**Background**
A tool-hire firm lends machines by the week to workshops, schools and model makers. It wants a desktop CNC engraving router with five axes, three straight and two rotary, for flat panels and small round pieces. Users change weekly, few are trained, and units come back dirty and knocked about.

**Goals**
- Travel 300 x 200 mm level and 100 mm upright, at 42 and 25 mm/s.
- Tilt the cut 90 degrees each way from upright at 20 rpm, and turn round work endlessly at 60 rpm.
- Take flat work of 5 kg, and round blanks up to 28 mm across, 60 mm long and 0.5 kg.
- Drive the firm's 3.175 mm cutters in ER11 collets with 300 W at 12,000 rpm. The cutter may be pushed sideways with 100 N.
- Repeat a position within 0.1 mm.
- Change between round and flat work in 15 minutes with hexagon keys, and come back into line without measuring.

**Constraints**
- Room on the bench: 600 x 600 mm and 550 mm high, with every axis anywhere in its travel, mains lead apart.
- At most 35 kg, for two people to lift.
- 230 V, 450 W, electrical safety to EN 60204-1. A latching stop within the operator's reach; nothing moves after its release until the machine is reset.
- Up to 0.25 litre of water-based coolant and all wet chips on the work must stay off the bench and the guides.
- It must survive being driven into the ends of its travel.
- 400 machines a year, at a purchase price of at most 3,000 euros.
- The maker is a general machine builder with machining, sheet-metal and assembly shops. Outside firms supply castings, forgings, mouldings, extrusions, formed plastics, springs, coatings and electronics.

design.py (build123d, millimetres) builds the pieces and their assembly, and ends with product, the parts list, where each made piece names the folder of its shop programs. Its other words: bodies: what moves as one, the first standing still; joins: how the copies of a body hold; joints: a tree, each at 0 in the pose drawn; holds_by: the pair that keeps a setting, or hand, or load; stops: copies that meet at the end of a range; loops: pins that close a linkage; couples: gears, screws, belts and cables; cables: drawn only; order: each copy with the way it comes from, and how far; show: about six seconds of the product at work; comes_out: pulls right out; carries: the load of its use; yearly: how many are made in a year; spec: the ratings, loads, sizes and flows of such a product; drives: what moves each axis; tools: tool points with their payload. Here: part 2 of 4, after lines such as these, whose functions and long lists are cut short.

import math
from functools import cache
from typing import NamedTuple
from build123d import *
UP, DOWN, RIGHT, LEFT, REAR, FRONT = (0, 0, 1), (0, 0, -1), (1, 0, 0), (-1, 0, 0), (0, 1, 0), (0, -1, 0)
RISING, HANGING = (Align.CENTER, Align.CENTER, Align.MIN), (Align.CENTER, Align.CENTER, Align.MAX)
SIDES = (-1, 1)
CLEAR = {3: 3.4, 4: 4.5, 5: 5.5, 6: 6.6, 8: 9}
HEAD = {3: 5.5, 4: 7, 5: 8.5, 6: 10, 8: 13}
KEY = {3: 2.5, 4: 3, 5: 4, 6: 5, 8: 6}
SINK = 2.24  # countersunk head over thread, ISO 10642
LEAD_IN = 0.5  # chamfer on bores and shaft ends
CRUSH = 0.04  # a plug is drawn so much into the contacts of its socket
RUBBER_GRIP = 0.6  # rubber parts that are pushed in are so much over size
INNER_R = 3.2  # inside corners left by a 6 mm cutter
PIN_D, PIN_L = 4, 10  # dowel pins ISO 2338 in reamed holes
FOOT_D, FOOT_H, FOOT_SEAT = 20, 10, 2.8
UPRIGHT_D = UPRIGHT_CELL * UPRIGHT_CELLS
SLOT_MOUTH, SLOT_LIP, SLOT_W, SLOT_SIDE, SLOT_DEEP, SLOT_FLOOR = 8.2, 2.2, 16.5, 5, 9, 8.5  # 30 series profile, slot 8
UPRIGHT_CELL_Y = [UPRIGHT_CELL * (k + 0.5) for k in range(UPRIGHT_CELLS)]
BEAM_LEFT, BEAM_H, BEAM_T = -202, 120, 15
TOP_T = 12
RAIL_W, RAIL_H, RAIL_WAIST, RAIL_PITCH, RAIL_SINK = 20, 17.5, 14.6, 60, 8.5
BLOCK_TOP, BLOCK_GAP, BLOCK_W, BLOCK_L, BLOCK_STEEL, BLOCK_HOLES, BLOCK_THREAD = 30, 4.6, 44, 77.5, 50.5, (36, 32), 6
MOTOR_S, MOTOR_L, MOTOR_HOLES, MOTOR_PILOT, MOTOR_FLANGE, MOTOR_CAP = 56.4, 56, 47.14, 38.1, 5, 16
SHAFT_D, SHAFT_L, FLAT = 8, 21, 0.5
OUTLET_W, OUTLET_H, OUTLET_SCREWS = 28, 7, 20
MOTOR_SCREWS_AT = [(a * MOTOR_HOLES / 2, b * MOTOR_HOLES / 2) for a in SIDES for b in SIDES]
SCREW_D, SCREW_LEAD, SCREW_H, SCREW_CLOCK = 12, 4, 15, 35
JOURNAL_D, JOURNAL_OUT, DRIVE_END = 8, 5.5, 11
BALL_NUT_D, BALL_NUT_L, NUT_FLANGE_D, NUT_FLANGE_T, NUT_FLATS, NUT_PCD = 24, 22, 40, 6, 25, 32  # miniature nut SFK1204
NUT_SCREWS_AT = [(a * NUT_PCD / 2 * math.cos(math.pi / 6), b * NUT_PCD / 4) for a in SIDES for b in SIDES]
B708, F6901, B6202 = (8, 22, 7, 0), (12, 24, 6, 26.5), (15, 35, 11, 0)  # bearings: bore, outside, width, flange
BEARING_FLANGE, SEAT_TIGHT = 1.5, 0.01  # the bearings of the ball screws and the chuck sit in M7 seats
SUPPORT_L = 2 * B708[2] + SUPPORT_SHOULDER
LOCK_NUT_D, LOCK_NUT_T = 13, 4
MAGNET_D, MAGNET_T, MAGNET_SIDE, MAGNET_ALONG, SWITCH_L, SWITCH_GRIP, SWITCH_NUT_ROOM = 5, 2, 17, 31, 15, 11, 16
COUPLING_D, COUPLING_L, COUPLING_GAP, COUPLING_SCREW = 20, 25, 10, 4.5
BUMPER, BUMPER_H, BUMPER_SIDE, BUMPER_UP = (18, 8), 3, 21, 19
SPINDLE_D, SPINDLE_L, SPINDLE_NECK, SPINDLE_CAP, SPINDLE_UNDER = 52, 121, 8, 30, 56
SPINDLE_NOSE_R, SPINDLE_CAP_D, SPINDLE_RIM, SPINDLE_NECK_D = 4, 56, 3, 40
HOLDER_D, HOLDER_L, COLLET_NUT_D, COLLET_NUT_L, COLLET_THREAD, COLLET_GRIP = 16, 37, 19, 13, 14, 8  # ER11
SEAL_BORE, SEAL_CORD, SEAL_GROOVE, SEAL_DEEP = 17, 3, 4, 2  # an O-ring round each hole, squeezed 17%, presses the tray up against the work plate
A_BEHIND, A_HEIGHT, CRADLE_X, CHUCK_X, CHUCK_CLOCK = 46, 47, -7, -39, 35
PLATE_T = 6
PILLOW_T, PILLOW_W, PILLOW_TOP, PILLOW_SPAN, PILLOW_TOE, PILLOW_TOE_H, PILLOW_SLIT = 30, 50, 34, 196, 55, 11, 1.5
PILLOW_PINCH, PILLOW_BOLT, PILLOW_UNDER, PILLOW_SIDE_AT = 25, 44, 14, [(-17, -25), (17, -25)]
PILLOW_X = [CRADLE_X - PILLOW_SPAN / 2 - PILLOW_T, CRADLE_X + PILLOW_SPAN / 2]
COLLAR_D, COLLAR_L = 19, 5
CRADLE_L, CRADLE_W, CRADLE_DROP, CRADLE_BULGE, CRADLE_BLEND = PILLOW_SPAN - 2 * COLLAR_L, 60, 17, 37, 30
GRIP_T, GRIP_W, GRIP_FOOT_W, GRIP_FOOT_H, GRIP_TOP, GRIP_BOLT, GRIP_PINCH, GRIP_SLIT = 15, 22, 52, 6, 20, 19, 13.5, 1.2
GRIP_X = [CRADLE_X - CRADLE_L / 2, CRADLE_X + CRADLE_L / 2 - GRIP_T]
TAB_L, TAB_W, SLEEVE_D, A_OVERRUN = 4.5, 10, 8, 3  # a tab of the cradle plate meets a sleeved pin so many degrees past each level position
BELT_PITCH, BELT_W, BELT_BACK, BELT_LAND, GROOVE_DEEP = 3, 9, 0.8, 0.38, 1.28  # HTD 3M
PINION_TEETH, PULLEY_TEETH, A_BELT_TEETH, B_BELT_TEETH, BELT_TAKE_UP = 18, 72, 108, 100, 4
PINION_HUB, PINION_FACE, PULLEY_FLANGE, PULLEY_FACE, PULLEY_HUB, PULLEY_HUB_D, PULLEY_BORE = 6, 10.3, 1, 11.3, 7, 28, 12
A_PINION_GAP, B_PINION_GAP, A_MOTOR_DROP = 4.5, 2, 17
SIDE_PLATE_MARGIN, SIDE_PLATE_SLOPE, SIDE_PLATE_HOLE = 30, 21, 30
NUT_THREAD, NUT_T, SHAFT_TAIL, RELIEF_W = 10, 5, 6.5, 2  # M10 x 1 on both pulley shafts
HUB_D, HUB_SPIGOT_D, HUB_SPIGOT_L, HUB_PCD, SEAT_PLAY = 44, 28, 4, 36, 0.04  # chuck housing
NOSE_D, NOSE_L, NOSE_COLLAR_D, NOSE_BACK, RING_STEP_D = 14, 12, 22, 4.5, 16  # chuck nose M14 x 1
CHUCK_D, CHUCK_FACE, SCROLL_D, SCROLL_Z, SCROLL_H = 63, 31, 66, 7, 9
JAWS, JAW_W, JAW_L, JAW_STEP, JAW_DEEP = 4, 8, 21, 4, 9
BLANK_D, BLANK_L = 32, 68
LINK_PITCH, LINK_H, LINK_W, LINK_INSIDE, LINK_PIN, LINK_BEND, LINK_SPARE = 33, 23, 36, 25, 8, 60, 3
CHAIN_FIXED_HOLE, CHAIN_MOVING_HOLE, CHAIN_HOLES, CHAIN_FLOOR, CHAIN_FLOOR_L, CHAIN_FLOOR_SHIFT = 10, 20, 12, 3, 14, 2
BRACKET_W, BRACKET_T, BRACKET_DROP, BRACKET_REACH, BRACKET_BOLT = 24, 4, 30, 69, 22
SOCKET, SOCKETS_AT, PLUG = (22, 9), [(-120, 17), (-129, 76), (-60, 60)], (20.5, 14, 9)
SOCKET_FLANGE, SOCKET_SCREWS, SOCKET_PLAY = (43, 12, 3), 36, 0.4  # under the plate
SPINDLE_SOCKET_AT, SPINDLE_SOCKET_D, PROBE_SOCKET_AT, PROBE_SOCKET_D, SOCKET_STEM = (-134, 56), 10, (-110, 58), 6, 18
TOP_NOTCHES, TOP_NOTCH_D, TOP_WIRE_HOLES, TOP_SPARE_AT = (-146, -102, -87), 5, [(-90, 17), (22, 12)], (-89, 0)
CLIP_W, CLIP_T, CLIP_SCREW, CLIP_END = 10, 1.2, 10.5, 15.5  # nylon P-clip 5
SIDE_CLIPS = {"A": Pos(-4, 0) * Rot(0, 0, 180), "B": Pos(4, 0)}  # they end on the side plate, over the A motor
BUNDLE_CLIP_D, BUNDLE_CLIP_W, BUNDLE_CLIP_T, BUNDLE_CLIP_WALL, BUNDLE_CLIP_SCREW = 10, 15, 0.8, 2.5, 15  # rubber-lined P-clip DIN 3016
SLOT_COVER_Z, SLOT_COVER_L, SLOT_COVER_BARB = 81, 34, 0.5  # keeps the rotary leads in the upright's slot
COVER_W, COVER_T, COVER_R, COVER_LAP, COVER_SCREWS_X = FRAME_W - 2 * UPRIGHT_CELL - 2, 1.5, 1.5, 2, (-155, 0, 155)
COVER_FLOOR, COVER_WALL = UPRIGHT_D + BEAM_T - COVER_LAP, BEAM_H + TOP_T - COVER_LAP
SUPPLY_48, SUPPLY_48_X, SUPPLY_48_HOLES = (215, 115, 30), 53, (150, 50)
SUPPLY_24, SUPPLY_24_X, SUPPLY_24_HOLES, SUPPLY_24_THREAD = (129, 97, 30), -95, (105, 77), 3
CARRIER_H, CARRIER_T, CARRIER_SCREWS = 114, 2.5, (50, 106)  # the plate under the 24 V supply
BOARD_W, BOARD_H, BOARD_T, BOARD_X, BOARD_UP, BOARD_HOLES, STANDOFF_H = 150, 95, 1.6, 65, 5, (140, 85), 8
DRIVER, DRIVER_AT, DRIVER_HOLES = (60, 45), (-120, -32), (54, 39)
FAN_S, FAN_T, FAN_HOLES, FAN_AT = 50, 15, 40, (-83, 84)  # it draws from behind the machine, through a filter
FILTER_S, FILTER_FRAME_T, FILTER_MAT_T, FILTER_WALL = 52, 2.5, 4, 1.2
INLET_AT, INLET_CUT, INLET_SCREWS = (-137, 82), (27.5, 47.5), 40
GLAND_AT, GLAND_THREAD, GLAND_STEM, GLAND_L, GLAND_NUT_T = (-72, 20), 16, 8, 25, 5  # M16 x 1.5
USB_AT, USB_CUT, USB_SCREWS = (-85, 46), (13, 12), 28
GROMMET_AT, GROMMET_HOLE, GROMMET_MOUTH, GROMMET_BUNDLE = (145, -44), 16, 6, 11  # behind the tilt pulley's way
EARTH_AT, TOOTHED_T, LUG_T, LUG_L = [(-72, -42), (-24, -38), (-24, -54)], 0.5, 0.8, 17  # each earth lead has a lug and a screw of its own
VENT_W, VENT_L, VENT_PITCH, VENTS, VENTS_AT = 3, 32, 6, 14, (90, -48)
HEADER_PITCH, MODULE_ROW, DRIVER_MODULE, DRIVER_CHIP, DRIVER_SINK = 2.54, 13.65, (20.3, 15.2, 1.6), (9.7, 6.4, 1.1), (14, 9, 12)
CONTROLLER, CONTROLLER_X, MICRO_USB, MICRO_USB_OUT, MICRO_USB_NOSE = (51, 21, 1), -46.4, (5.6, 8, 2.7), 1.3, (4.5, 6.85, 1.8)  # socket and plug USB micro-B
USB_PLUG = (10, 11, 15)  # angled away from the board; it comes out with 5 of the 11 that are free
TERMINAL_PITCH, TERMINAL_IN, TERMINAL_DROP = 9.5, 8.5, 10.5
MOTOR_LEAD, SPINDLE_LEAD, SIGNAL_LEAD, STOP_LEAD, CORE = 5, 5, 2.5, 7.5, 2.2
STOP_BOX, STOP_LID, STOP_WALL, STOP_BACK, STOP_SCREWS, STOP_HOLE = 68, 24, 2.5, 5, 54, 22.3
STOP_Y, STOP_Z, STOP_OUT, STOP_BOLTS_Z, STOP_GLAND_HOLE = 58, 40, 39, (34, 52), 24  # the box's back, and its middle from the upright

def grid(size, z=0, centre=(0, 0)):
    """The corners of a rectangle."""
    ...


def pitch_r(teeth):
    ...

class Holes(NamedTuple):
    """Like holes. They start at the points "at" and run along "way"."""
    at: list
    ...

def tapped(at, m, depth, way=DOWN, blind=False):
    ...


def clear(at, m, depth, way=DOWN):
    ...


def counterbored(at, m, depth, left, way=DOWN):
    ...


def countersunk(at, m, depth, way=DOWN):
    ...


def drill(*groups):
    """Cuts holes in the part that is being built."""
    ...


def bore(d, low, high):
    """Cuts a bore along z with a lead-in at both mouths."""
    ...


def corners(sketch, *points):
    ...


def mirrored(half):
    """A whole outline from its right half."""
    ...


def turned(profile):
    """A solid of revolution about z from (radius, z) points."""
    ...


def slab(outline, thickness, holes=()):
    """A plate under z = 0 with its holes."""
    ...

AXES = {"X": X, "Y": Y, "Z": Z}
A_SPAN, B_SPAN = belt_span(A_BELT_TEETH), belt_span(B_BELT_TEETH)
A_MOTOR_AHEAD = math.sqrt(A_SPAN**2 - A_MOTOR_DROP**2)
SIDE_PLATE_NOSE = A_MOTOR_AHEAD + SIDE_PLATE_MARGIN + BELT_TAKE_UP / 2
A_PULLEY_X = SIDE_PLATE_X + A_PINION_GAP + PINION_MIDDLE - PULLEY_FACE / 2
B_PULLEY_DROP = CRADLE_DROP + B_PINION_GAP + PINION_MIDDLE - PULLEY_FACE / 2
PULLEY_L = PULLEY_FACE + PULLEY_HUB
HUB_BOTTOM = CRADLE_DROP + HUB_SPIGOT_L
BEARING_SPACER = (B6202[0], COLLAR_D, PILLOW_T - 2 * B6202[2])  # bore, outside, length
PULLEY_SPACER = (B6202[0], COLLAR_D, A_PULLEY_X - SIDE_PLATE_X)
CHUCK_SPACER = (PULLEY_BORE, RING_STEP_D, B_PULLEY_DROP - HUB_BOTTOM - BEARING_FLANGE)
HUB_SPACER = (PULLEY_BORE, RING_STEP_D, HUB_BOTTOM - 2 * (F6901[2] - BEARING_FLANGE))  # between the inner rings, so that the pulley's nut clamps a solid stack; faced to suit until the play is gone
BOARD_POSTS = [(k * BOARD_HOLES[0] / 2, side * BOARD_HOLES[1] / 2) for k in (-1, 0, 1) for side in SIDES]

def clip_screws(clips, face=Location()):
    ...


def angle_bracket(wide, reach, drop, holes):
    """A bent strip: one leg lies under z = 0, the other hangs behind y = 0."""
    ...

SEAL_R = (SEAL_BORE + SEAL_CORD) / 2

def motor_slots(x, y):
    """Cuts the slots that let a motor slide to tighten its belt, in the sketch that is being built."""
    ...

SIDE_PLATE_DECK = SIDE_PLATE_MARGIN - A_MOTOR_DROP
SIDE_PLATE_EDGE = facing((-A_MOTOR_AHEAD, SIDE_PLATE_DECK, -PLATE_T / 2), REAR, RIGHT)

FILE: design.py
SIDE_PLATE_HOLES = {"block": countersunk([(*p, 0) for p in PILLOW_SIDE_AT], 5, PLATE_T), "clip": tapped(clip_screws(SIDE_CLIPS, SIDE_PLATE_EDGE), 3, 6.5, FRONT, True)}


def side_plate_outline():
    half, nose, deck = PILLOW_W / 2, -SIDE_PLATE_NOSE, SIDE_PLATE_DECK
    bends = [(-half, PILLOW_TOP), (-half - SIDE_PLATE_SLOPE, deck)]
    with BuildSketch() as outline:
        Polygon((half, -A_HEIGHT), (half, PILLOW_TOP), *bends, (nose, deck), (nose, -A_HEIGHT), align=None)
        fillet(corners(outline, *bends), 15)
        fillet(corners(outline, (nose, deck), (nose, -A_HEIGHT)), 4)
        Circle(SIDE_PLATE_HOLE / 2, mode=Mode.SUBTRACT)
        motor_slots(-A_MOTOR_AHEAD, -A_MOTOR_DROP)
    return outline.sketch


def make_side_plate():
    return slab(side_plate_outline(), PLATE_T, SIDE_PLATE_HOLES.values())


HUB_SCREWS_AT = [tuple(Vector(HUB_PCD / 2, 0).rotate(Axis.Z, 45 + 90 * k))[:2] for k in range(4)]
CRADLE_HOLES = {"shaft clamp": clear([(x + GRIP_T / 2 - CHUCK_X, s * GRIP_BOLT, 0) for x in GRIP_X for s in SIDES], 4, PLATE_T),
                "chuck housing": countersunk([(*p, -PLATE_T) for p in HUB_SCREWS_AT], 3, PLATE_T, UP)}


def cradle_outline():
    with BuildSketch() as outline:
        with Locations((CRADLE_X - CHUCK_X, 0)):
            RectangleRounded(CRADLE_L, CRADLE_W, 3)
        Circle(CRADLE_BULGE)
        fillet([v for v in outline.vertices() if abs(math.hypot(v.X, v.Y) - CRADLE_BULGE) < 0.01], CRADLE_BLEND)
        with Locations((GRIP_X[0] - CHUCK_X, 0)):
            RectangleRounded(2 * TAB_L, TAB_W, 0.5)
        Circle(HUB_SPIGOT_D / 2, mode=Mode.SUBTRACT)
        motor_slots(B_SPAN, 0)
    return outline.sketch


def make_cradle_plate():
    return slab(cradle_outline(), PLATE_T, CRADLE_HOLES.values())


GRIP_HOLES = {"foot": clear([(s * GRIP_BOLT, GRIP_FOOT_H - CRADLE_DROP, GRIP_T / 2) for s in SIDES], 4, GRIP_FOOT_H, FRONT),
              "pinch": counterbored([(GRIP_W / 2, GRIP_PINCH, GRIP_T / 2)], 4, GRIP_W / 2, GRIP_W / 2 - 4.2, LEFT),
              "pinch thread": tapped([(-GRIP_SLIT / 2, GRIP_PINCH, GRIP_T / 2)], 4, (GRIP_W - GRIP_SLIT) / 2, LEFT),
              "set screw": tapped([(GRIP_W / 2, 0, GRIP_T / 2)], 4, GRIP_W / 2 - B6202[0] / 2 + 1, LEFT)}


def grip_outline():
    foot = GRIP_FOOT_H - CRADLE_DROP
    with BuildSketch() as outline:
        Polygon(*mirrored([(GRIP_FOOT_W / 2, -CRADLE_DROP), (GRIP_FOOT_W / 2, foot), (GRIP_W / 2, foot), (GRIP_W / 2, GRIP_TOP)]), align=None)
        fillet(corners(outline, *mirrored([(GRIP_W / 2, foot)])), INNER_R)
    return outline.sketch


@cache
def make_shaft_clamp():
    outline = grip_outline()
    with BuildPart() as clamp:
        extrude(outline, amount=GRIP_T, dir=UP)
        bore(B6202[0], 0, GRIP_T)
        drill(*GRIP_HOLES.values())
        Box(GRIP_SLIT, GRIP_TOP, GRIP_T, align=(Align.CENTER, Align.MIN, Align.MIN), mode=Mode.SUBTRACT)
    return clamp.part


def pulley_end(start):
    """Profile of a pulley seat that starts at z = start, and of the thread for its nut."""
    seat, thread, end = PULLEY_BORE / 2, NUT_THREAD / 2, start + PULLEY_L + SHAFT_TAIL
    step = start + PULLEY_L - RELIEF_W - 0.5
    return [(seat, step - LEAD_IN), (seat - LEAD_IN, step), (thread - 0.8, step), (thread - 0.8, step + RELIEF_W), (thread, step + RELIEF_W), (thread, end - 0.8), (thread - 0.8, end), (0, end)]


def clamp_end():
    """Profile of a cradle shaft from the end in its clamp to the collar's face, z = 0."""
    r, end = B6202[0] / 2, -COLLAR_L - GRIP_T
    return [(0, end), (r - LEAD_IN, end), (r, end + LEAD_IN), (r, -COLLAR_L), (COLLAR_D / 2, -COLLAR_L), (COLLAR_D / 2, 0), (r, 0)]


JOURNAL_R, TILT_SEAT = B6202[0] / 2, A_PULLEY_X - PILLOW_X[1]
IDLE_PROFILE = clamp_end() + [(JOURNAL_R, PILLOW_T - LEAD_IN), (JOURNAL_R - LEAD_IN, PILLOW_T), (0, PILLOW_T)]
TILT_PROFILE = clamp_end() + [(JOURNAL_R, TILT_SEAT - 1 - LEAD_IN), (JOURNAL_R - LEAD_IN, TILT_SEAT - 1), (PULLEY_BORE / 2, TILT_SEAT - 1)] + pulley_end(TILT_SEAT)
CHUCK_PROFILE = [(0, -NOSE_BACK - NOSE_L), (NOSE_D / 2 - 0.8, -NOSE_BACK - NOSE_L), (NOSE_D / 2, 0.8 - NOSE_BACK - NOSE_L), (NOSE_D / 2, -NOSE_BACK - RELIEF_W),
                 (NOSE_D / 2 - 0.8, -NOSE_BACK - RELIEF_W), (NOSE_D / 2 - 0.8, -NOSE_BACK), (NOSE_COLLAR_D / 2, -NOSE_BACK), (NOSE_COLLAR_D / 2, -BEARING_FLANGE - 1),
                 (RING_STEP_D / 2, -BEARING_FLANGE - 1), (RING_STEP_D / 2, -BEARING_FLANGE), (PULLEY_BORE / 2, -BEARING_FLANGE)] + pulley_end(B_PULLEY_DROP)
FLAT_L = 8
CLAMP_FLAT = (JOURNAL_R, -COLLAR_L - GRIP_T / 2)  # the shaft's radius, the flat's middle
SHAFT_FLATS = {"idle": [CLAMP_FLAT], "tilt": [CLAMP_FLAT, (PULLEY_BORE / 2, TILT_SEAT + PULLEY_L - PULLEY_HUB / 2 - 1)], "chuck": [(PULLEY_BORE / 2, B_PULLEY_DROP + PULLEY_L - PULLEY_HUB / 2 - 1)]}


def shaft(profile, flats):
    blank = turned(profile)
    with BuildPart() as piece:
        add(blank)
        with Locations(*[(r - FLAT, 0, z) for r, z in flats]):
            Box(2 * FLAT, COLLAR_D, FLAT_L, align=(Align.MIN, Align.CENTER, Align.CENTER), mode=Mode.SUBTRACT)  # for the set screws
    return piece.part


def make_idle_shaft():
    return shaft(IDLE_PROFILE, SHAFT_FLATS["idle"])


def make_tilt_shaft():
    return shaft(TILT_PROFILE, SHAFT_FLATS["tilt"])


def make_chuck_shaft():
    return shaft(CHUCK_PROFILE, SHAFT_FLATS["chuck"])


SPACER_PLAY = 0.2


def spacer(inside, outside, length):
    with BuildPart() as ring:
        Cylinder(outside / 2, length, align=RISING)
        Hole((inside + SPACER_PLAY) / 2)
    return ring.part


@cache
def make_bearing_spacer():
    return spacer(*BEARING_SPACER)


def make_pulley_spacer():
    return spacer(*PULLEY_SPACER)


def make_hub_spacer():
    return spacer(*HUB_SPACER)


def make_chuck_spacer():
    return spacer(*CHUCK_SPACER)


HUB_HOLES = {"cradle plate": tapped([(*p, -CRADLE_DROP) for p in HUB_SCREWS_AT], 3, 7.5, UP, True)}


def make_chuck_housing():
    with BuildPart() as housing:
        Cylinder(HUB_D / 2, CRADLE_DROP, align=HANGING)
        Cylinder((HUB_SPIGOT_D - SEAT_PLAY) / 2, HUB_BOTTOM, align=HANGING)
        rims = housing.edges().filter_by(GeomType.CIRCLE).sort_by(Axis.Z)
        chamfer([rims[0], rims[-1]], LEAD_IN)
        bore(F6901[1] - SEAT_TIGHT, -HUB_BOTTOM, 0)  # two bearings F6901, back to back
        drill(*HUB_HOLES.values())
    return housing.part


# ---------------------------------------------------------------- electrics

COVER_FRONT_SCREWS = [(x, -UPRIGHT_D - BEAM_T / 2) for x in COVER_SCREWS_X]
COVER_TOP_SCREWS = [(x, BEAM_H + TOP_T / 2) for x in COVER_SCREWS_X]
COVER_SUPPLY_SCREWS = [p[:2] for p in grid(SUPPLY_48_HOLES, centre=(SUPPLY_48_X, BEAM_H / 2))]
COVER_INLET_SCREWS = [(INLET_AT[0] + s * INLET_SCREWS / 2, INLET_AT[1]) for s in SIDES]
COVER_USB_SCREWS = [(USB_AT[0] + s * USB_SCREWS / 2, USB_AT[1]) for s in SIDES]
COVER_FAN_SCREWS = [p[:2] for p in grid((FAN_HOLES, FAN_HOLES), centre=FAN_AT)]
COVER_POSTS, POST_D = [p[:2] for p in grid(DRIVER_HOLES, centre=DRIVER_AT)], 4.2


def rounds(*groups):
    for d, points in groups:
        with Locations(*points):
            Circle(d / 2)


def cover_floor_openings():
    with BuildSketch() as openings:
        rounds((CLEAR[4], COVER_FRONT_SCREWS + EARTH_AT), (POST_D, COVER_POSTS), (GROMMET_HOLE, [GROMMET_AT]))
        with Locations(GROMMET_AT):  # open to the front, so that the cover slides off the leads
            Rectangle(GROMMET_MOUTH, COVER_FLOOR, align=(Align.CENTER, Align.MAX))
        with Locations(VENTS_AT):  # all the air leaves past the stepper drivers, and blows chips away from these slots
            with GridLocations(VENT_PITCH, 0, VENTS, 1):
                SlotOverall(VENT_L, VENT_W, rotation=90)
    return openings.sketch


def cover_wall_openings():
    with BuildSketch() as openings:
        rounds((CLEAR[4], COVER_TOP_SCREWS + COVER_SUPPLY_SCREWS), (CLEAR[3], COVER_INLET_SCREWS + COVER_USB_SCREWS + COVER_FAN_SCREWS),
               (GLAND_THREAD + 0.2, [GLAND_AT]), (FAN_S - 3, [FAN_AT]))
        for at, size in ((INLET_AT, INLET_CUT), (USB_AT, USB_CUT)):
            with Locations(at):
                RectangleRounded(*size, 1)
    return openings.sketch


def make_electrics_cover():
    floor, wall, t = cover_floor_openings(), cover_wall_openings(), COVER_T
    with BuildPart() as cover:
        with BuildSketch(Plane.YZ) as side:
            Polygon((-COVER_FLOOR, 0), (-COVER_FLOOR, -t), (t, -t), (t, COVER_WALL), (0, COVER_WALL), (0, 0), align=None)
            fillet(corners(side, (t, -t)), COVER_R + t)
            fillet(corners(side, (0, 0)), COVER_R)
        extrude(amount=COVER_W / 2, both=True)
        extrude(floor, amount=t, dir=DOWN, mode=Mode.SUBTRACT)
        extrude(Plane.XZ * wall, amount=t, dir=REAR, mode=Mode.SUBTRACT)
    return cover.part


def supply_plate_outline():
    with BuildSketch() as outline:
        RectangleRounded(SUPPLY_24[0], CARRIER_H, 3)
        with Locations(*grid(SUPPLY_24_HOLES), *grid(CARRIER_SCREWS)):
            Circle(CLEAR[3] / 2, mode=Mode.SUBTRACT)
    return outline.sketch


def make_supply_plate():
    return slab(supply_plate_outline(), CARRIER_T)


STOP_REACH, STOP_DROP = STOP_OUT + STOP_BOX / 2, UPRIGHT_D - STOP_Y
STOP_HOLES = {"upright": clear([(STOP_Z - z, BRACKET_T, STOP_Y - UPRIGHT_CELL_Y[-1]) for z in STOP_BOLTS_Z], 6, BRACKET_T, FRONT),
              "box": clear(grid((STOP_SCREWS, STOP_SCREWS), -BRACKET_T, (0, STOP_OUT)), 4, BRACKET_T, UP)}


def make_stop_bracket():
    return angle_bracket(STOP_BOX, STOP_REACH, STOP_DROP, [*STOP_HOLES.values(), Holes([(0, STOP_OUT, 0)], STOP_GLAND_HOLE, BRACKET_T)])


BOARD_HOLE = 3.2


def make_motion_board():
    with BuildPart() as board:
        Box(BOARD_W, BOARD_H, BOARD_T, align=RISING)
        with Locations(*BOARD_POSTS):
            Hole(BOARD_HOLE / 2)
    return board.part


# ---------------------------------------------------------------- bought: fasteners

def socket_key(z, across, deep):
    with BuildSketch(Plane.XY.offset(z)) as key:
        RegularPolygon(across / 2, 6, major_radius=False)
    extrude(key.sketch, amount=-deep, mode=Mode.SUBTRACT)


def shank(m, length):
    tip = min(0.12 * m, 0.6)
    return [(0, -length), (m / 2 - tip, -length), (m / 2, tip - length)]


def headed(profile, top, key, deep):
    blank = turned(profile)
    with BuildPart() as screw:
        add(blank)
        socket_key(top, key, deep)
    return screw.part


@cache
def make_cap_screw(m, length):  # ISO 4762
    r = HEAD[m] / 2
    return headed(shank(m, length) + [(m / 2, 0), (r, 0), (r, 0.9 * m), (0.9 * r, m), (0, m)], m, KEY[m], 0.55 * m)


@cache
def make_flat_screw(m, length):  # ISO 10642
    r = SINK * m / 2
    return headed(shank(m, length) + [(m / 2, m / 2 - r), (r, 0), (0, 0)], 0, KEY[m] * 0.8, 0.44 * m)


@cache
def make_button_screw(m, length):  # ISO 7380
    r = 0.95 * m
    return headed(shank(m, length) + [(m / 2, 0), (r, 0), (r, 0.1 * m), (0.75 * r, 0.38 * m), (0.42 * r, 0.55 * m), (0, 0.55 * m)], 0.55 * m, KEY[m] * 0.8, 0.33 * m)


@cache
def make_set_screw(m, length):  # ISO 4026
    return headed(shank(m, length) + [(m / 2, 0), (0, 0)], 0, m / 2, 0.45 * m)


@cache
def make_nut(m, flats, high):
    with BuildPart() as nut:
        with BuildSketch():
            RegularPolygon(flats / 2, 6, major_radius=False)
            Circle(m / 2, mode=Mode.SUBTRACT)
        extrude(amount=high)
    return nut.part


SLOT_NUT_L, SLOT_NUT_RIB, SLOT_NUT_T, SLOT_NUT_BALL = 16, 1.6, 4.4, 4


@cache
def make_slot_nut():  # z = 0 bears under the lips; the slot runs along y
    with BuildPart() as nut:
        with BuildSketch(Plane.XZ):
            Polygon(*mirrored([(5.5, -SLOT_NUT_T), (7.7, -2.2), (7.7, 0), (3.9, 0), (3.9, SLOT_NUT_RIB)]), align=None)
        extrude(amount=SLOT_NUT_L / 2, both=True)
        Hole(3)
        with Locations((0, 5.5, SLOT_LIP - SLOT_DEEP + SLOT_NUT_BALL / 2)):  # the sprung ball presses on the slot's floor, and keeps the nut where it is put
            Sphere(SLOT_NUT_BALL / 2)
            Cylinder(SLOT_NUT_BALL / 2 + 0.3, 1, align=RISING)
    return nut.part


@cache
def make_lock_nut():
    with BuildPart() as nut:
        Cylinder(LOCK_NUT_D / 2, LOCK_NUT_T, align=HANGING)
        Hole(JOURNAL_D / 2)
        with PolarLocations(LOCK_NUT_D / 2, 4):
            Box(2, 2, LOCK_NUT_T, align=HANGING, mode=Mode.SUBTRACT)
    return nut.part


@cache
def make_foot():
    return turned([(2.15, 0), (2.15, -FOOT_SEAT), (4.5, -FOOT_SEAT), (4.5, -FOOT_H), (7.5, -FOOT_H), (8.6, 1 - FOOT_H), (FOOT_D / 2, 0)])


@cache
def make_bumper():
    with BuildPart() as pad:
        with BuildSketch():
            RectangleRounded(*BUMPER, 1)
        extrude(amount=-BUMPER_H)
    return pad.part


@cache
def make_pin(d):  # ISO 2338
    with BuildPart() as pin:
        Cylinder(d / 2, PIN_L, align=RISING)
        chamfer(pin.edges().filter_by(GeomType.CIRCLE), d / 10)
    return pin.part


@cache
def make_ring(inside, outside, length):
    with BuildPart() as ring:
        Cylinder(outside / 2, length, align=RISING)
        if inside:
            Hole(inside / 2)
    return ring.part


@cache
def make_o_ring():
    with BuildPart() as ring:
        Torus(SEAL_R, SEAL_CORD / 2)
    return ring.part


@cache
def make_standoff():
    with BuildPart() as post:
        with BuildSketch():
            RegularPolygon(5.5 / 2, 6, major_radius=False)
        extrude(amount=STANDOFF_H)
        Cylinder(1.5, 6, align=HANGING)
        drill(Holes([(0, 0, STANDOFF_H)], 3, 6))
    return post.part


# ---------------------------------------------------------------- bought: guides and drives

def rail_bar(length, play):
    w, n, h = RAIL_W / 2 + play, RAIL_WAIST / 2 + play, RAIL_H
    with BuildPart() as bar:
        with BuildSketch(Plane.YZ):
            Polygon(*mirrored([(w, -play), (w, 0.25 * h), (n, 0.42 * h), (n, 0.56 * h), (w, 0.72 * h), (w, 0.88 * h + play), (w - 2, h + play)]), align=None)
        extrude(amount=length)
    return bar.part


@cache
def make_rail(axis):
    bar = rail_bar(AXES[axis].rail[1], 0)
    with BuildPart() as rail:
        add(bar)
        drill(Holes([(s, 0, RAIL_H) for s in AXES[axis].rail_holes], 6, RAIL_H, counterbore=(9.5, RAIL_SINK)))
    return rail.part


def block_length(length, width, top):
    track = Pos(-length / 2) * rail_bar(length, 0.05)
    with BuildPart() as block:
        with Locations((0, 0, BLOCK_GAP)):
            Box(length, width, top - BLOCK_GAP, align=RISING)
        chamfer(block.edges().filter_by(Axis.X).group_by(Axis.Z)[-1], 0.6)
        add(track, mode=Mode.SUBTRACT)
    return block.part


@cache
def make_rail_block():
    steel = block_length(BLOCK_STEEL, BLOCK_W, BLOCK_TOP)
    with BuildPart() as block:
        add(steel)
        drill(Holes(grid(BLOCK_HOLES, BLOCK_TOP), 5, BLOCK_THREAD))
    return block.part


@cache
def make_block_seals():  # two end caps, and the bottom seals that run between them
    cap = block_length((BLOCK_L - BLOCK_STEEL) / 2, BLOCK_W - 1, BLOCK_TOP - 1)
    with BuildPart() as seals:
        with Locations(*[(end * (BLOCK_L + BLOCK_STEEL) / 4, 0) for end in SIDES]):
            add(cap)
        with Locations(*[(0, side * (RAIL_W / 2 + 2.5), BLOCK_GAP) for side in SIDES]):
            Box(BLOCK_L, 4, 0.8, align=HANGING)
        for end in SIDES:  # sunk screws and the grease plug in each end, a spare grease port in each side
            x, inward = end * BLOCK_L / 2, (-end, 0, 0)
            drill(Holes([(x, side * 16, 13) for side in SIDES], 4.5, 1, inward), Holes([(x, 0, 23.5)], 6, 1, inward),
                  *[Holes([(x - end * 7, side * (BLOCK_W - 1) / 2, 23.5)], 3, 1, (0, -side, 0)) for side in SIDES])
    return seals.part


def thread_end(axis):
    return axis.motor - COUPLING_GAP - COUPLING_L


def make_ball_screw(axis):
    shoulder, end, r = SUPPORT_L, thread_end(axis), SCREW_D / 2
    blank = turned([(0, -JOURNAL_OUT), (JOURNAL_D / 2 - LEAD_IN, -JOURNAL_OUT), (JOURNAL_D / 2, LEAD_IN - JOURNAL_OUT), (JOURNAL_D / 2, shoulder), (r, shoulder), (r, end),
                    (SHAFT_D / 2, end), (SHAFT_D / 2, end + DRIVE_END - LEAD_IN), (SHAFT_D / 2 - LEAD_IN, end + DRIVE_END), (0, end + DRIVE_END)])
    with BuildPart() as track:  # one turn of the ball track
        with BuildSketch(Plane.XZ):
            with Locations((r + 0.25, 0)):
                Circle(1.25)
        sweep(path=Edge.make_helix(SCREW_LEAD, SCREW_LEAD, r + 0.25), is_frenet=True)
    with BuildPart() as screw:
        add(blank)
        with Locations(*[Pos(0, 0, shoulder + 2 + k * SCREW_LEAD) * Rot(0, 0, 140) for k in range(int((end - shoulder - 4) // SCREW_LEAD))]):
            add(track.part, mode=Mode.SUBTRACT)
        with Locations((SHAFT_D / 2 - FLAT, 0, end + 2)):
            Box(2 * FLAT, SHAFT_D, DRIVE_END, align=(Align.MIN, Align.CENTER, Align.MIN), mode=Mode.SUBTRACT)
    return screw.part


@cache
def make_ball_nut():
    with BuildPart() as nut:
        Cylinder(NUT_FLANGE_D / 2, NUT_FLANGE_T, align=RISING)
        Box(NUT_FLANGE_D, NUT_FLATS, NUT_FLANGE_T, align=RISING, mode=Mode.INTERSECT)
        with Locations(*NUT_SCREWS_AT):
            Hole(3.5 / 2)
        Cylinder(BALL_NUT_D / 2, BALL_NUT_L, align=HANGING)
        chamfer(nut.edges().group_by(Axis.Z)[0], 0.8)
        Hole(SCREW_D / 2 + 0.05)
    return nut.part


def ring_step(bearing):
    return (bearing[1] - bearing[0]) * 0.16


@cache
def make_inner_ring(bearing):
    return make_ring(bearing[0], bearing[0] + 2 * ring_step(bearing), bearing[2])


@cache
def make_outer_ring(bearing):  # with its seals; a flange lies at z = 0
    inside, outside, wide, flange = bearing
    lip, seal, r = inside / 2 + ring_step(bearing) + 0.05, outside / 2 - ring_step(bearing), outside / 2
    rim = [(flange / 2, 0), (flange / 2, BEARING_FLANGE), (r, BEARING_FLANGE)] if flange else [(r - 0.3, 0), (r, 0.3)]
    return turned([(lip, 0.6), (seal, 0.6), (seal, 0), *rim, (r, wide - 0.3), (r - 0.3, wide), (seal, wide), (seal, wide - 0.6), (lip, wide - 0.6)])


COUPLING_SCREWS_Z = (COUPLING_SCREW, COUPLING_L - COUPLING_SCREW)


@cache
def make_coupling():
    r, mid = COUPLING_D / 2, COUPLING_L / 2
    blank = turned([(SHAFT_D / 2, 0), (r - 0.5, 0), (r, 0.5), (r, mid - 0.5), (r - 2, mid - 0.5), (r - 2, mid + 0.5), (r, mid + 0.5), (r, COUPLING_L - 0.5), (r - 0.5, COUPLING_L), (SHAFT_D / 2, COUPLING_L)])
    with BuildPart() as coupling:
        add(blank)
        drill(Holes([(r, 0, z) for z in COUPLING_SCREWS_Z], 4, r, LEFT))
    return coupling.part


@cache
def make_stepper_motor():
    with BuildSketch() as stack:  # corners cut away for the screw heads
        Rectangle(MOTOR_S, MOTOR_S)
        with Locations(*[(x * 1.25, y * 1.25) for x, y in MOTOR_SCREWS_AT]):
            RectangleRounded(MOTOR_HOLES / 4 + 9.6, MOTOR_HOLES / 4 + 9.6, 4.8, mode=Mode.SUBTRACT)
        chamfer([v for v in stack.vertices() if max(abs(v.X), abs(v.Y)) > MOTOR_S / 2 - 0.01], 1.2)
    with BuildPart() as motor:
        with BuildSketch():
            RectangleRounded(MOTOR_S, MOTOR_S, 4)
        extrude(amount=-MOTOR_FLANGE)
        extrude(stack.sketch, amount=MOTOR_L, dir=DOWN)
        with BuildSketch(Plane.XY.offset(MOTOR_CAP - MOTOR_L), Plane.XY.offset(-2 * MOTOR_FLANGE)):  # seams between the stack and its end caps
            Rectangle(2 * MOTOR_S, 2 * MOTOR_S)
            Rectangle(MOTOR_S - 0.8, MOTOR_S - 0.8, mode=Mode.SUBTRACT)
        extrude(amount=0.5, mode=Mode.SUBTRACT)
        Cylinder(MOTOR_PILOT / 2, 1.6, align=RISING)
        with Locations((0, -MOTOR_S / 2, -MOTOR_L)):
            Box(OUTLET_W, OUTLET_H, MOTOR_CAP, align=(Align.CENTER, Align.MAX, Align.MIN))  # cable outlet
        drill(Holes([(*p, 0) for p in MOTOR_SCREWS_AT], 5.1, MOTOR_FLANGE), Holes([(0, 0, 1.6)], SHAFT_D + 0.1, MOTOR_L), Holes([(0, 0, -MOTOR_L)], 13, 1, UP),
              Holes([(s * OUTLET_SCREWS / 2, -MOTOR_S / 2 - OUTLET_H, 5 - MOTOR_L) for s in SIDES], 5, 2, REAR))  # the outlet's sunk screws
    return motor.part


@cache
def make_stepper_shaft():
    blank = turned([(0, 3 - MOTOR_L), (SHAFT_D / 2, 3 - MOTOR_L), (SHAFT_D / 2, SHAFT_L - LEAD_IN), (SHAFT_D / 2 - LEAD_IN, SHAFT_L), (0, SHAFT_L)])
    with BuildPart() as rotor:
        add(blank)
        with Locations((SHAFT_D / 2 - FLAT, 0, 2.5)):
            Box(2 * FLAT, SHAFT_D, SHAFT_L, align=(Align.MIN, Align.CENTER, Align.MIN), mode=Mode.SUBTRACT)
    return rotor.part


def toothed(teeth):
    r = pitch_r(teeth) - BELT_LAND
    with BuildSketch() as wheel:
        Circle(r)
        with PolarLocations(r, teeth):
            SlotOverall(2 * GROOVE_DEEP, 2, mode=Mode.SUBTRACT)
    return wheel.sketch


@cache
def make_pinion():
    teeth, flange = toothed(PINION_TEETH), pitch_r(PINION_TEETH) + 2
    with BuildPart() as pinion:
        Cylinder(pitch_r(PINION_TEETH), PINION_HUB, align=RISING)
        with Locations((0, 0, PINION_HUB), (0, 0, PINION_HUB + PULLEY_FLANGE + PINION_FACE)):
            Cylinder(flange, PULLEY_FLANGE, align=RISING)
        extrude(Pos(0, 0, PINION_HUB + PULLEY_FLANGE) * teeth, amount=PINION_FACE, dir=UP)
        Hole(SHAFT_D / 2)
        drill(Holes([(flange, 0, PINION_HUB / 2)], 4, flange, LEFT))
    return pinion.part


def make_pulley(flanged):
    teeth = toothed(PULLEY_TEETH)
    with BuildPart() as pulley:
        extrude(teeth, amount=PULLEY_FACE, dir=UP)
        Cylinder(PULLEY_HUB_D / 2, PULLEY_L, align=RISING)
        if flanged:
            with Locations((0, 0, 0), (0, 0, PULLEY_FACE - 0.8)):
                Cylinder(pitch_r(PULLEY_TEETH) + 2, 0.8, align=RISING)
        Hole(PULLEY_BORE / 2)
        drill(Holes([(PULLEY_HUB_D / 2, 0, PULLEY_L - PULLEY_HUB / 2)], 4, PULLEY_HUB_D / 2, LEFT))
    return pulley.part


def belt_loop(span, out):
    """The loop that lies so far outside the pitch line, round the pulley at the origin and the pinion on +x."""
    big, small = pitch_r(PULLEY_TEETH) + out, pitch_r(PINION_TEETH) + out
    a = math.asin((big - small) / span)
    p, q = (big * math.sin(a), big * math.cos(a)), (span + small * math.sin(a), small * math.cos(a))
    with BuildSketch() as loop:
        with BuildLine():
            Line(p, q)
            ThreePointArc(q, (span + small, 0), (q[0], -q[1]))
            Line((q[0], -q[1]), (p[0], -p[1]))
            ThreePointArc((p[0], -p[1]), (-big, 0), p)
        make_face()
    return loop.sketch


def make_belt(span):  # drawn to its land, without teeth
    back, land = belt_loop(span, BELT_BACK), belt_loop(span, -BELT_LAND)
    with BuildPart() as belt:
        extrude(back, amount=BELT_W / 2, both=True)
        extrude(land, amount=BELT_W, both=True, mode=Mode.SUBTRACT)
    return belt.part


# ---------------------------------------------------------------- bought: spindle, chuck, drag chain

def make_spindle_motor():
    r, cap, waist = SPINDLE_D / 2, SPINDLE_CAP_D / 2, SPINDLE_NECK_D / 2
    rim, neck, top = SPINDLE_L + SPINDLE_RIM, SPINDLE_L + SPINDLE_NECK, SPINDLE_L + SPINDLE_NECK + SPINDLE_CAP
    can = turned([(0, 20), (4.05, 20), (4.05, 0), (r - SPINDLE_NOSE_R, 0), (r - 1, 1.2), (r, SPINDLE_NOSE_R), (r, SPINDLE_L),
                  (cap, SPINDLE_L), (cap, rim), (waist, rim), (waist, neck), (cap, neck), (cap, top - 1), (cap - 1, top), (0, top)])
    with BuildPart() as motor:
        add(can)
        with BuildSketch(Plane.XY.offset(top)):  # air inlets of the fan cap
            Circle(r - 4)
            Circle(7, mode=Mode.SUBTRACT)
            with PolarLocations(r / 2 + 2, 6):
                Rectangle(r, 3, rotation=25, mode=Mode.SUBTRACT)
        extrude(amount=-12, mode=Mode.SUBTRACT)
    return motor.part


def make_spindle_shaft():
    r, nose = HOLDER_D / 2, -HOLDER_L - COLLET_GRIP
    blank = turned([(0, 19), (0, nose + 14), (3.8, nose + 14), (5.5, nose), (COLLET_THREAD / 2, nose), (COLLET_THREAD / 2, 1 - HOLDER_L), (r, 1 - HOLDER_L), (r, -2), (4, -2), (4, 19)])
    with BuildPart() as holder:
        add(blank)
        with Locations(*[Rot(0, 0, a) * Pos(r, 0, -22) for a in (-70, 110)]):
            Box(3, HOLDER_D, 8, mode=Mode.SUBTRACT)  # spanner flats, 13 across
    return holder.part


def make_collet():  # ER11, 3.175
    return turned([(3.175 / 2, COLLET_GRIP - COLLET_NUT_L), (4.5, COLLET_GRIP - COLLET_NUT_L), (4.5, -2), (5.5, -2), (5.5, 0), (3.8 + 1.7 / 14, 13), (3.175 / 2, 13)])


def make_collet_nut():
    with BuildPart() as nut:
        Cylinder(COLLET_NUT_D / 2, 5, align=HANGING)
        with BuildSketch():
            RegularPolygon(17 / 2, 6, major_radius=False)
            Circle(COLLET_NUT_D / 2, mode=Mode.INTERSECT)
        extrude(amount=-COLLET_NUT_L)
        drill(Holes([(0, 0, 0)], 9, COLLET_NUT_L, counterbore=(COLLET_THREAD, COLLET_GRIP + 2)))
    return nut.part


def tommy_holes(r, z, turn):
    return [Holes([tuple(Vector(r, 0, z).rotate(Axis.Z, a))], 4, 6, tuple(Vector(LEFT).rotate(Axis.Z, a))) for a in range(turn, 360, 90)]


def make_chuck_body():
    r, ring = CHUCK_D / 2, SCROLL_Z + SCROLL_H
    blank = turned([(NOSE_D / 2, NOSE_BACK), (r - 10, NOSE_BACK), (r - 10, ring), (r, ring), (r, CHUCK_FACE - 1), (r - 1, CHUCK_FACE), (NOSE_D / 2, CHUCK_FACE)])
    with BuildPart() as body:
        add(blank)
        with Locations((0, 0, CHUCK_FACE)):
            with PolarLocations(r / 2, JAWS):
                Box(r + 1, JAW_W, JAW_DEEP, align=HANGING, mode=Mode.SUBTRACT)
        drill(*tommy_holes(r, ring + 7, 45))
    return body.part


def make_chuck_scroll():
    r = SCROLL_D / 2
    blank = turned([(CHUCK_D / 2 - 10, SCROLL_Z), (r - 2, SCROLL_Z), (r, SCROLL_Z + 2), (r, SCROLL_Z + SCROLL_H), (CHUCK_D / 2 - 10, SCROLL_Z + SCROLL_H)])
    with BuildPart() as scroll:
        add(blank)
        drill(*tommy_holes(r, SCROLL_Z + 5, 20))
    return scroll.part


@cache
def make_chuck_jaw():  # its gripping edge lies on x = 0
    step = JAW_L / 3
    with BuildPart() as jaw:
        with BuildSketch(Plane.XZ):
            Polygon((0, -JAW_DEEP), (JAW_L, -JAW_DEEP), (JAW_L, JAW_STEP), (2 * step, JAW_STEP), (2 * step, 2 * JAW_STEP), (step, 2 * JAW_STEP), (step, 3 * JAW_STEP), (0, 3 * JAW_STEP), align=None)
        extrude(amount=JAW_W / 2, both=True)
        chamfer(jaw.edges().filter_by(Axis.Z).group_by(Axis.X)[0], 3)
    return jaw.part


def make_blank():
    with BuildPart() as blank:
        Cylinder(BLANK_D / 2, BLANK_L, align=RISING)
    return blank.part

def link_cheek(pin, way, eye):
    """One layer of a side plate: round at this pin, and cut back at the other so that the next link can fold toward +z."""
    r, other = LINK_H / 2, LINK_PITCH - pin
    with BuildSketch() as cheek:
        Rectangle(LINK_PITCH, LINK_H, align=(Align.MIN, Align.CENTER))
        with Locations((other, 0)):
            Circle(r + 0.2, mode=Mode.SUBTRACT)
        with Locations(Pos(other, 0) * Rot(0, 0, 90 - way * (90 - LINK_BEND - LINK_SPARE))):
            Rectangle(LINK_PITCH, LINK_H + 0.4, align=(Align.MIN, Align.CENTER), mode=Mode.SUBTRACT)
        with Locations((pin, 0)):
            Circle(r)
            if eye:
                Circle(LINK_PIN / 2 + 0.1, mode=Mode.SUBTRACT)
    return cheek.sketch


def chain_piece(start, end, floor):
    """A link between x = start and end; floor: the side on which an end piece has its screw plate."""
    r, inside, half = LINK_H / 2, LINK_INSIDE / 2, LINK_W / 2
    layer, mid = (half - inside - 0.2) / 2, LINK_PITCH / 2
    inner, outer = link_cheek(0, 1, False), link_cheek(LINK_PITCH, -1, True)
    with BuildPart() as link:
        extrude(Plane.XZ.offset(inside) * inner, amount=layer, dir=FRONT)
        extrude(Plane.XZ.offset(half - layer) * outer, amount=layer, dir=FRONT)
        with Locations((mid, -inside, 0)):
            Box(LINK_PITCH - LINK_H - 1, half - inside, LINK_H, align=(Align.CENTER, Align.MAX, Align.CENTER))
        with BuildSketch(Plane.XZ.offset(inside)):
            Circle(LINK_PIN / 2)
        extrude(amount=half - inside - 0.4)
        mirror(about=Plane.XZ)
        if floor:
            with Locations(((start + end) / 2, 0, 0)):
                Box(end - start, LINK_W, LINK_H, mode=Mode.INTERSECT)
            hole = CHAIN_MOVING_HOLE if floor > 0 else CHAIN_FIXED_HOLE
            with Locations((hole - floor * CHAIN_FLOOR_SHIFT, 0, floor * (r - CHAIN_FLOOR / 2))):
                Box(CHAIN_FLOOR_L, LINK_INSIDE, CHAIN_FLOOR)
            with Locations(*[(hole, s * CHAIN_HOLES / 2, 0) for s in SIDES]):
                Hole(CLEAR[4] / 2)
        else:
            with Locations((mid, 0, -r)):
                Box(LINK_PITCH - 0.6, LINK_INSIDE - 0.4, 2, align=RISING)  # closed outer side
                Box(LINK_PITCH - LINK_H - 1, LINK_INSIDE, 2, align=RISING)
            with Locations((mid, 0, r)):
                Box(13, LINK_INSIDE, 2, align=HANGING)  # cross bar
    return link.part


@cache
def make_chain_link():
    return chain_piece(0, LINK_PITCH, 0)


def make_chain_fixed_end():
    return chain_piece(4.5, LINK_PITCH + LINK_H, -1)


def make_chain_moving_end():
    return chain_piece(-LINK_H, LINK_PITCH - 4.5, 1)


# ---------------------------------------------------------------- bought: electrics

def make_supply(size, holes, m, deep, terminals, fan):
    long, wide, high = size
    with BuildPart() as supply:
        Box(long, wide, high, align=RISING)
        with Locations((long / 2, 0, high)):
            Box(17, wide, 13, align=(Align.MAX, Align.CENTER, Align.MAX), mode=Mode.SUBTRACT)
        with Locations((long / 2 - TERMINAL_IN, 0, high - 13)):
            with GridLocations(0, TERMINAL_PITCH, 1, terminals + 1):
                Box(15, 1.5, 8, align=RISING)
            with GridLocations(0, TERMINAL_PITCH, 1, terminals):
                Cylinder(3.3, 13 - TERMINAL_DROP, align=RISING)
        with BuildSketch(Plane.XY.offset(high)):
            with Locations((long / 2 - 65, 0)):
                with GridLocations(32, 8, 3, 9):
                    Rectangle(26, 3)
            if fan:
                with Locations((38 - long / 2, 0)):
                    for r in (30, 23, 16):
                        Circle(r)
                        Circle(r - 4, mode=Mode.SUBTRACT)
        extrude(amount=-1.5, mode=Mode.SUBTRACT)
        drill(Holes(grid(holes), m, deep, UP))
    return supply.part


def make_spindle_driver():
    with BuildPart() as driver:
        Box(*DRIVER, BOARD_T, align=RISING)
        with Locations(*grid(DRIVER_HOLES)):
            Hole(BOARD_HOLE / 2)
        with Locations((0, 15, BOARD_T)):
            Box(44, 3, 30, align=RISING)  # heat sink
            with Locations((0, 3)):
                with GridLocations(6, 0, 8, 1):
                    Box(1.5, 8, 30, align=RISING)
        with Locations((0, -16, BOARD_T)):
            Box(42, 11, 12, align=RISING)  # terminals
        with Locations(*[(x, 1, BOARD_T) for x in (-12, 0, 12)]):
            Cylinder(4, 13, align=RISING)
    return driver.part


def make_fan():
    with BuildPart() as fan:
        with BuildSketch():
            RectangleRounded(FAN_S, FAN_S, 3)
            Circle(FAN_S / 2 - 1, mode=Mode.SUBTRACT)
            with GridLocations(FAN_HOLES, FAN_HOLES, 2, 2):
                Circle(CLEAR[3] / 2, mode=Mode.SUBTRACT)
        extrude(amount=FAN_T)
        Cylinder(13, FAN_T - 0.5, align=RISING)
        with PolarLocations(18.5, 3):
            Box(12, 3, 1.5, align=RISING)  # struts
        with Locations((0, 0, 8.5)):
            with PolarLocations(17, 7):
                Box(11, 12, 0.8, rotation=(45, 0, 0))  # blades
    return fan.part


def make_filter_frame():  # its rings guard the fan while the mat is out
    with BuildPart() as frame:
        with BuildSketch():
            RectangleRounded(FILTER_S, FILTER_S, 3)
            for r in (23.5, 17.5, 11.5):
                Circle(r, mode=Mode.SUBTRACT)
                Circle(r - 4.8)
            Circle(5, mode=Mode.SUBTRACT)
            with PolarLocations(0, 2, angular_range=180):
                Rectangle(FILTER_S, 1.5)
        extrude(amount=FILTER_FRAME_T)
        drill(countersunk(grid((FAN_HOLES, FAN_HOLES), FILTER_FRAME_T), 3, FILTER_FRAME_T))
    return frame.part


def make_filter_mat():
    with BuildPart() as mat:
        with BuildSketch():
            RectangleRounded(FILTER_S, FILTER_S, 3)
        extrude(amount=FILTER_MAT_T)
    return mat.part


def make_filter_cap():
    room = FILTER_FRAME_T + FILTER_MAT_T
    with BuildPart() as cap:
        with BuildSketch():
            RectangleRounded(FILTER_S + 2 * FILTER_WALL, FILTER_S + 2 * FILTER_WALL, 3 + FILTER_WALL)
        extrude(amount=room + FILTER_WALL)
        with BuildSketch():
            RectangleRounded(FILTER_S, FILTER_S, 3)
        extrude(amount=room, mode=Mode.SUBTRACT)
        with GridLocations(12, 12, 4, 4):
            Box(10.8, 10.8, 2 * room, align=RISING, mode=Mode.SUBTRACT)
    return cap.part


def module(size):
    """A small board on two rows of pins, which are left off."""
    with BuildPart() as board:
        with Locations(*[(0, side * (size[1] - HEADER_PITCH) / 2) for side in SIDES]):
            Box(size[0], HEADER_PITCH, HEADER_PITCH, align=RISING)
        with Locations((0, 0, HEADER_PITCH)):
            Box(*size, align=RISING)
    return board.part


@cache
def make_stepper_driver():
    board = module(DRIVER_MODULE)
    with BuildPart() as driver:
        add(board)
        with Locations((0, 0, HEADER_PITCH + DRIVER_MODULE[2])):
            Box(*DRIVER_CHIP, align=RISING)
    return driver.part


@cache
def make_driver_heat_sink():  # its fins lie along the air's way
    with BuildPart() as sink:
        Box(*DRIVER_SINK, align=RISING)
        with Locations((0, 0, 1.5)):
            with GridLocations(0, 2.7, 1, 3):
                Box(DRIVER_SINK[0], 1.8, DRIVER_SINK[2], align=RISING, mode=Mode.SUBTRACT)
    return sink.part


MICRO_USB_AT = Pos(-CONTROLLER[0] / 2 - MICRO_USB_OUT, 0, HEADER_PITCH + CONTROLLER[2] + MICRO_USB[2] / 2)  # the socket's mouth
ONWARD = (Align.MIN, Align.CENTER, Align.CENTER)


def make_controller():
    board = module(CONTROLLER)
    with BuildPart() as controller:
        add(board)
        with Locations(MICRO_USB_AT):
            Box(*MICRO_USB, align=ONWARD)
            Box(*MICRO_USB_NOSE, align=ONWARD, mode=Mode.SUBTRACT)
        with Locations((0, 0, HEADER_PITCH + CONTROLLER[2])):
            Box(7, 7, 0.9, align=RISING)
    return controller.part


def make_usb_plug():
    with BuildPart() as plug:
        with Locations((0, 0, -3.5)):
            Box(*USB_PLUG, align=(Align.MAX, Align.CENTER, Align.MIN))
        fillet(plug.edges().filter_by(Axis.Z), 1.5)
        Box(MICRO_USB_NOSE[0], MICRO_USB_NOSE[1] + CRUSH, MICRO_USB_NOSE[2] + CRUSH, align=ONWARD)
    return plug.part


def make_mains_inlet():  # IEC 60320 C14
    with BuildPart() as inlet:
        with BuildSketch():
            RectangleRounded(31, 51.5, 2)
            SlotOverall(INLET_SCREWS + 10, 10)
        extrude(amount=3)
        with BuildSketch():
            RectangleRounded(INLET_CUT[0] - 0.4, INLET_CUT[1] - 0.4, 2)
        extrude(amount=-24)
        with BuildSketch(Plane.XY.offset(3)):
            with Locations((0, -13.5)):
                Polygon(*mirrored([(12.3, -8.3), (12.3, 3.3), (7.3, 8.3)]), align=None)
        extrude(amount=-16.5, mode=Mode.SUBTRACT)
        with Locations((-7, -15.5, -14), (7, -15.5, -14), (0, -11.5, -14)):
            Box(2, 4, 15.5, align=RISING)  # pins
        with Locations((-7, -15.5, -24), (7, -15.5, -24), (0, -11.5, -24), *grid((8, 7), -24, (0, 14))):
            Box(0.8, 4.8, 8, align=HANGING)  # tabs
        with Locations((0, 14, 3)):
            Box(18, 12, 5, rotation=(0, 9, 0))  # rocker
        with Locations((0, 0.3, 3)):
            Box(24, 7, 2)  # fuse drawer
        drill(countersunk([(s * INLET_SCREWS / 2, 0, 3) for s in SIDES], 3, 3))
    return inlet.part


def make_stop_button():
    return turned([(0, -13), (11, -13), (11, 0), (14.75, 0), (14.75, 11), (9, 11), (9, 20), (20, 20), (20, 30), (17, 36), (10, 39), (0, 39)])


def stop_shell(high, floor):
    """Half of the stop button's box, open upward, with a post in each corner."""
    with BuildPart() as shell:
        with BuildSketch():
            RectangleRounded(STOP_BOX, STOP_BOX, 5)
        extrude(amount=high)
        with BuildSketch(Plane.XY.offset(floor)):
            Rectangle(STOP_BOX - 2 * STOP_WALL, STOP_BOX - 2 * STOP_WALL)
            with GridLocations(STOP_SCREWS + 2, STOP_SCREWS + 2, 2, 2):
                RectangleRounded(12, 12, 3, mode=Mode.SUBTRACT)
        extrude(amount=high, mode=Mode.SUBTRACT)
    return shell.part


def make_stop_box():
    shell = stop_shell(STOP_BOX - STOP_LID, STOP_BACK)
    with BuildPart() as box:
        add(shell)
        drill(Holes([(0, 0, 0)], GLAND_THREAD, STOP_BACK, UP), Holes(grid((STOP_SCREWS, STOP_SCREWS)), 4, 8, UP))
    return box.part


def make_stop_lid():  # z = 0 is its face
    shell = stop_shell(STOP_LID, STOP_WALL)
    with BuildPart() as lid:
        add(shell)
        drill(Holes([(0, 0, 0)], STOP_HOLE, STOP_WALL, UP), Holes(grid((STOP_SCREWS, STOP_SCREWS)), 7, 3, UP))  # its captive screws lie sunk
    return lid.part


@cache
def make_cable_gland():
    r, bore_r = GLAND_THREAD / 2, STOP_LEAD / 2
    body = turned([(bore_r, -GLAND_STEM), (r, -GLAND_STEM), (r, 7), (10, 7), (10, GLAND_L - 5), (7, GLAND_L), (bore_r, GLAND_L)])
    with BuildPart() as gland:
        add(body)
        with BuildSketch():
            RegularPolygon(19 / 2, 6, major_radius=False)
            Circle(bore_r, mode=Mode.SUBTRACT)
        extrude(amount=5)
    return gland.part


def make_stop_contacts():
    with BuildPart() as contacts:
        with Locations((0, 0, -13)):
            Box(29.5, 29.5, 6, align=HANGING)
        with Locations(*[(s * 5, 0, -19) for s in SIDES]):
            Box(9.7, 38, 28, align=HANGING)
        drill(Holes(grid((10, 28), -47), 6.5, 3, UP))
    return contacts.part


def make_usb_socket():  # USB type B
    with BuildPart() as socket:
        with BuildSketch():
            SlotOverall(USB_SCREWS + 10, 11)
        extrude(amount=-7)
        Box(17, 15, 26, align=HANGING)
        Box(8.5, 7.8, 9, align=HANGING, mode=Mode.SUBTRACT)
        drill(Holes([(s * USB_SCREWS / 2, 0, 0) for s in SIDES], 3, 7))
    return socket.part


def make_grommet():
    r = GROMMET_HOLE / 2
    return turned([(r - 2, 2), (r - 2, -COVER_T - 2), (r + 2.5, -COVER_T - 2), (r + 2.5, -COVER_T), (r, -COVER_T), (r, 0), (r + 2.5, 0), (r + 2.5, 2)])


@cache
def make_earth_lug():
    with BuildPart() as lug:
        with BuildSketch():
            Circle(4)
            Rectangle(9, 4, align=(Align.MIN, Align.CENTER))
            Circle(2.15, mode=Mode.SUBTRACT)
        extrude(amount=LUG_T)
        with Locations((LUG_L - 5, 0, 2.2)):
            Cylinder(2.2, 10, rotation=(0, 90, 0))
    return lug.part


PLUG_NOSE = (18, 5, 7)


@cache
def make_motor_socket():  # z = 0 lies in the top plate's face
    with BuildPart() as socket:
        with BuildSketch(Plane.XY.offset(1)):
            RectangleRounded(SOCKET[0] - SOCKET_PLAY, SOCKET[1] - SOCKET_PLAY, INNER_R)
        extrude(amount=-TOP_T - 1)
        with Locations((0, 0, -TOP_T)):
            Box(*SOCKET_FLANGE, align=HANGING)
        with Locations((0, 0, 1)):
            Box(*PLUG_NOSE, align=HANGING, mode=Mode.SUBTRACT)
        drill(clear([(s * SOCKET_SCREWS / 2, 0, -TOP_T) for s in SIDES], 3, SOCKET_FLANGE[2]))
    return socket.part


@cache
def make_motor_plug():  # four poles at 5.08
    poles = [(k - 1.5) * 5.08 for k in range(4)]
    with BuildPart() as plug:
        Box(*PLUG, align=RISING)
        chamfer(plug.edges().filter_by(Axis.X).group_by(Axis.Z)[-1], 1)
        Box(PLUG_NOSE[0] + CRUSH, PLUG_NOSE[1] + CRUSH, PLUG_NOSE[2], align=HANGING)
        drill(Holes([(x, -PLUG[1] / 2, 4) for x in poles], 3.4, 2, REAR), Holes([(x, 0, PLUG[2]) for x in poles], 3, 2))
    return plug.part


def make_spindle_socket():
    with BuildPart() as socket:
        Cylinder(SPINDLE_SOCKET_D / 2, SOCKET_STEM, align=HANGING)
        Cylinder(7, 3, align=RISING)
        with Locations((0, 0, 3)):
            Box(24, 12, 10, align=RISING)
        with Locations((-18, 0, 9)):
            Box(13, 8, 6)  # latch
    return socket.part


def make_probe_socket():
    r = PROBE_SOCKET_D / 2
    return turned([(0, -SOCKET_STEM), (r, -SOCKET_STEM), (r, 0), (6, 0), (6, 3), (4.5, 3), (4.5, 12), (1.8, 12), (1.8, -2), (0, -2)])  # for a 3.5 jack


def make_spindle_plug():
    with BuildPart() as plug:
        Box(14, 9, 16)
        with Locations((0, -5, 1)):
            Box(6, 2, 10)  # latch
    return plug.part


@cache
def make_home_switch():
    return turned([(0, -SWITCH_L), (3, -SWITCH_L), (3, -0.4), (2.6, 0), (0, 0)])


@cache
def make_cable_bush():
    r, hole = SIGNAL_LEAD / 2, TOP_NOTCH_D / 2
    return turned([(r, 1), (r, -TOP_T), (hole - 0.3, -TOP_T), (hole + RUBBER_GRIP / 4, 1 - TOP_T), (hole + RUBBER_GRIP / 4, 0), (hole + 1, 0), (hole + 1, 1)])


@cache
def make_cable_clip():  # drawn shut; the lead runs along y
    with BuildPart() as clip:
        with BuildSketch(Plane.XZ):
            Rectangle(CLIP_END, 2 * CLIP_T, align=Align.MIN)
            with Locations((0, MOTOR_LEAD / 2 + CLIP_T)):
                Circle(MOTOR_LEAD / 2 + CLIP_T)
                Circle(MOTOR_LEAD / 2, mode=Mode.SUBTRACT)
        extrude(amount=CLIP_W / 2, both=True)
        fillet(clip.edges().filter_by(Axis.Z).group_by(Axis.X)[-1], 0.4 * CLIP_W)
        drill(clear([(CLIP_SCREW, 0, 2 * CLIP_T)], 3, 2 * CLIP_T))
    return clip.part


def make_bundle_clip():  # drawn shut, in one with its lining; the leads run along y
    r = BUNDLE_CLIP_D / 2 + BUNDLE_CLIP_WALL
    with BuildPart() as clip:
        with BuildSketch(Plane.XZ):
            Rectangle(BUNDLE_CLIP_SCREW + BUNDLE_CLIP_W / 2, 2 * BUNDLE_CLIP_T, align=Align.MIN)
            with Locations((0, r)):
                Circle(r)
                Circle(BUNDLE_CLIP_D / 2, mode=Mode.SUBTRACT)
        extrude(amount=BUNDLE_CLIP_W / 2, both=True)
        fillet(clip.edges().filter_by(Axis.Z).group_by(Axis.X)[-1], 0.4 * BUNDLE_CLIP_W)
        drill(clear([(BUNDLE_CLIP_SCREW, 0, 2 * BUNDLE_CLIP_T)], 6, 2 * BUNDLE_CLIP_T))
    return clip.part


def make_slot_cover():  # z = 0 lies in the profile's face; the slot runs along y
    half, wall = SLOT_MOUTH / 2 - 0.1, 0.8
    hook = [(half + SLOT_COVER_BARB + 0.1, -SLOT_LIP), (half, -SLOT_LIP - 0.6), (half - wall, -SLOT_LIP - 0.6), (half - wall, 0)]
    with BuildPart() as strip:
        with BuildSketch(Plane.XZ):
            Polygon(*mirrored([(half + 1, wall), (half + 1, 0), (half, 0), (half, -SLOT_LIP), *hook]), align=None)
        extrude(amount=SLOT_COVER_L / 2, both=True)
    return strip.part


def make_cable_tie(bundle):
    with BuildPart() as tie:
        Cylinder(bundle / 2 + 1.2, 3.6)
        with Locations((0, -bundle / 2 - 2.3)):
            Box(6.4, 4.6, 6.2)
        Hole(bundle / 2)
    return tie.part
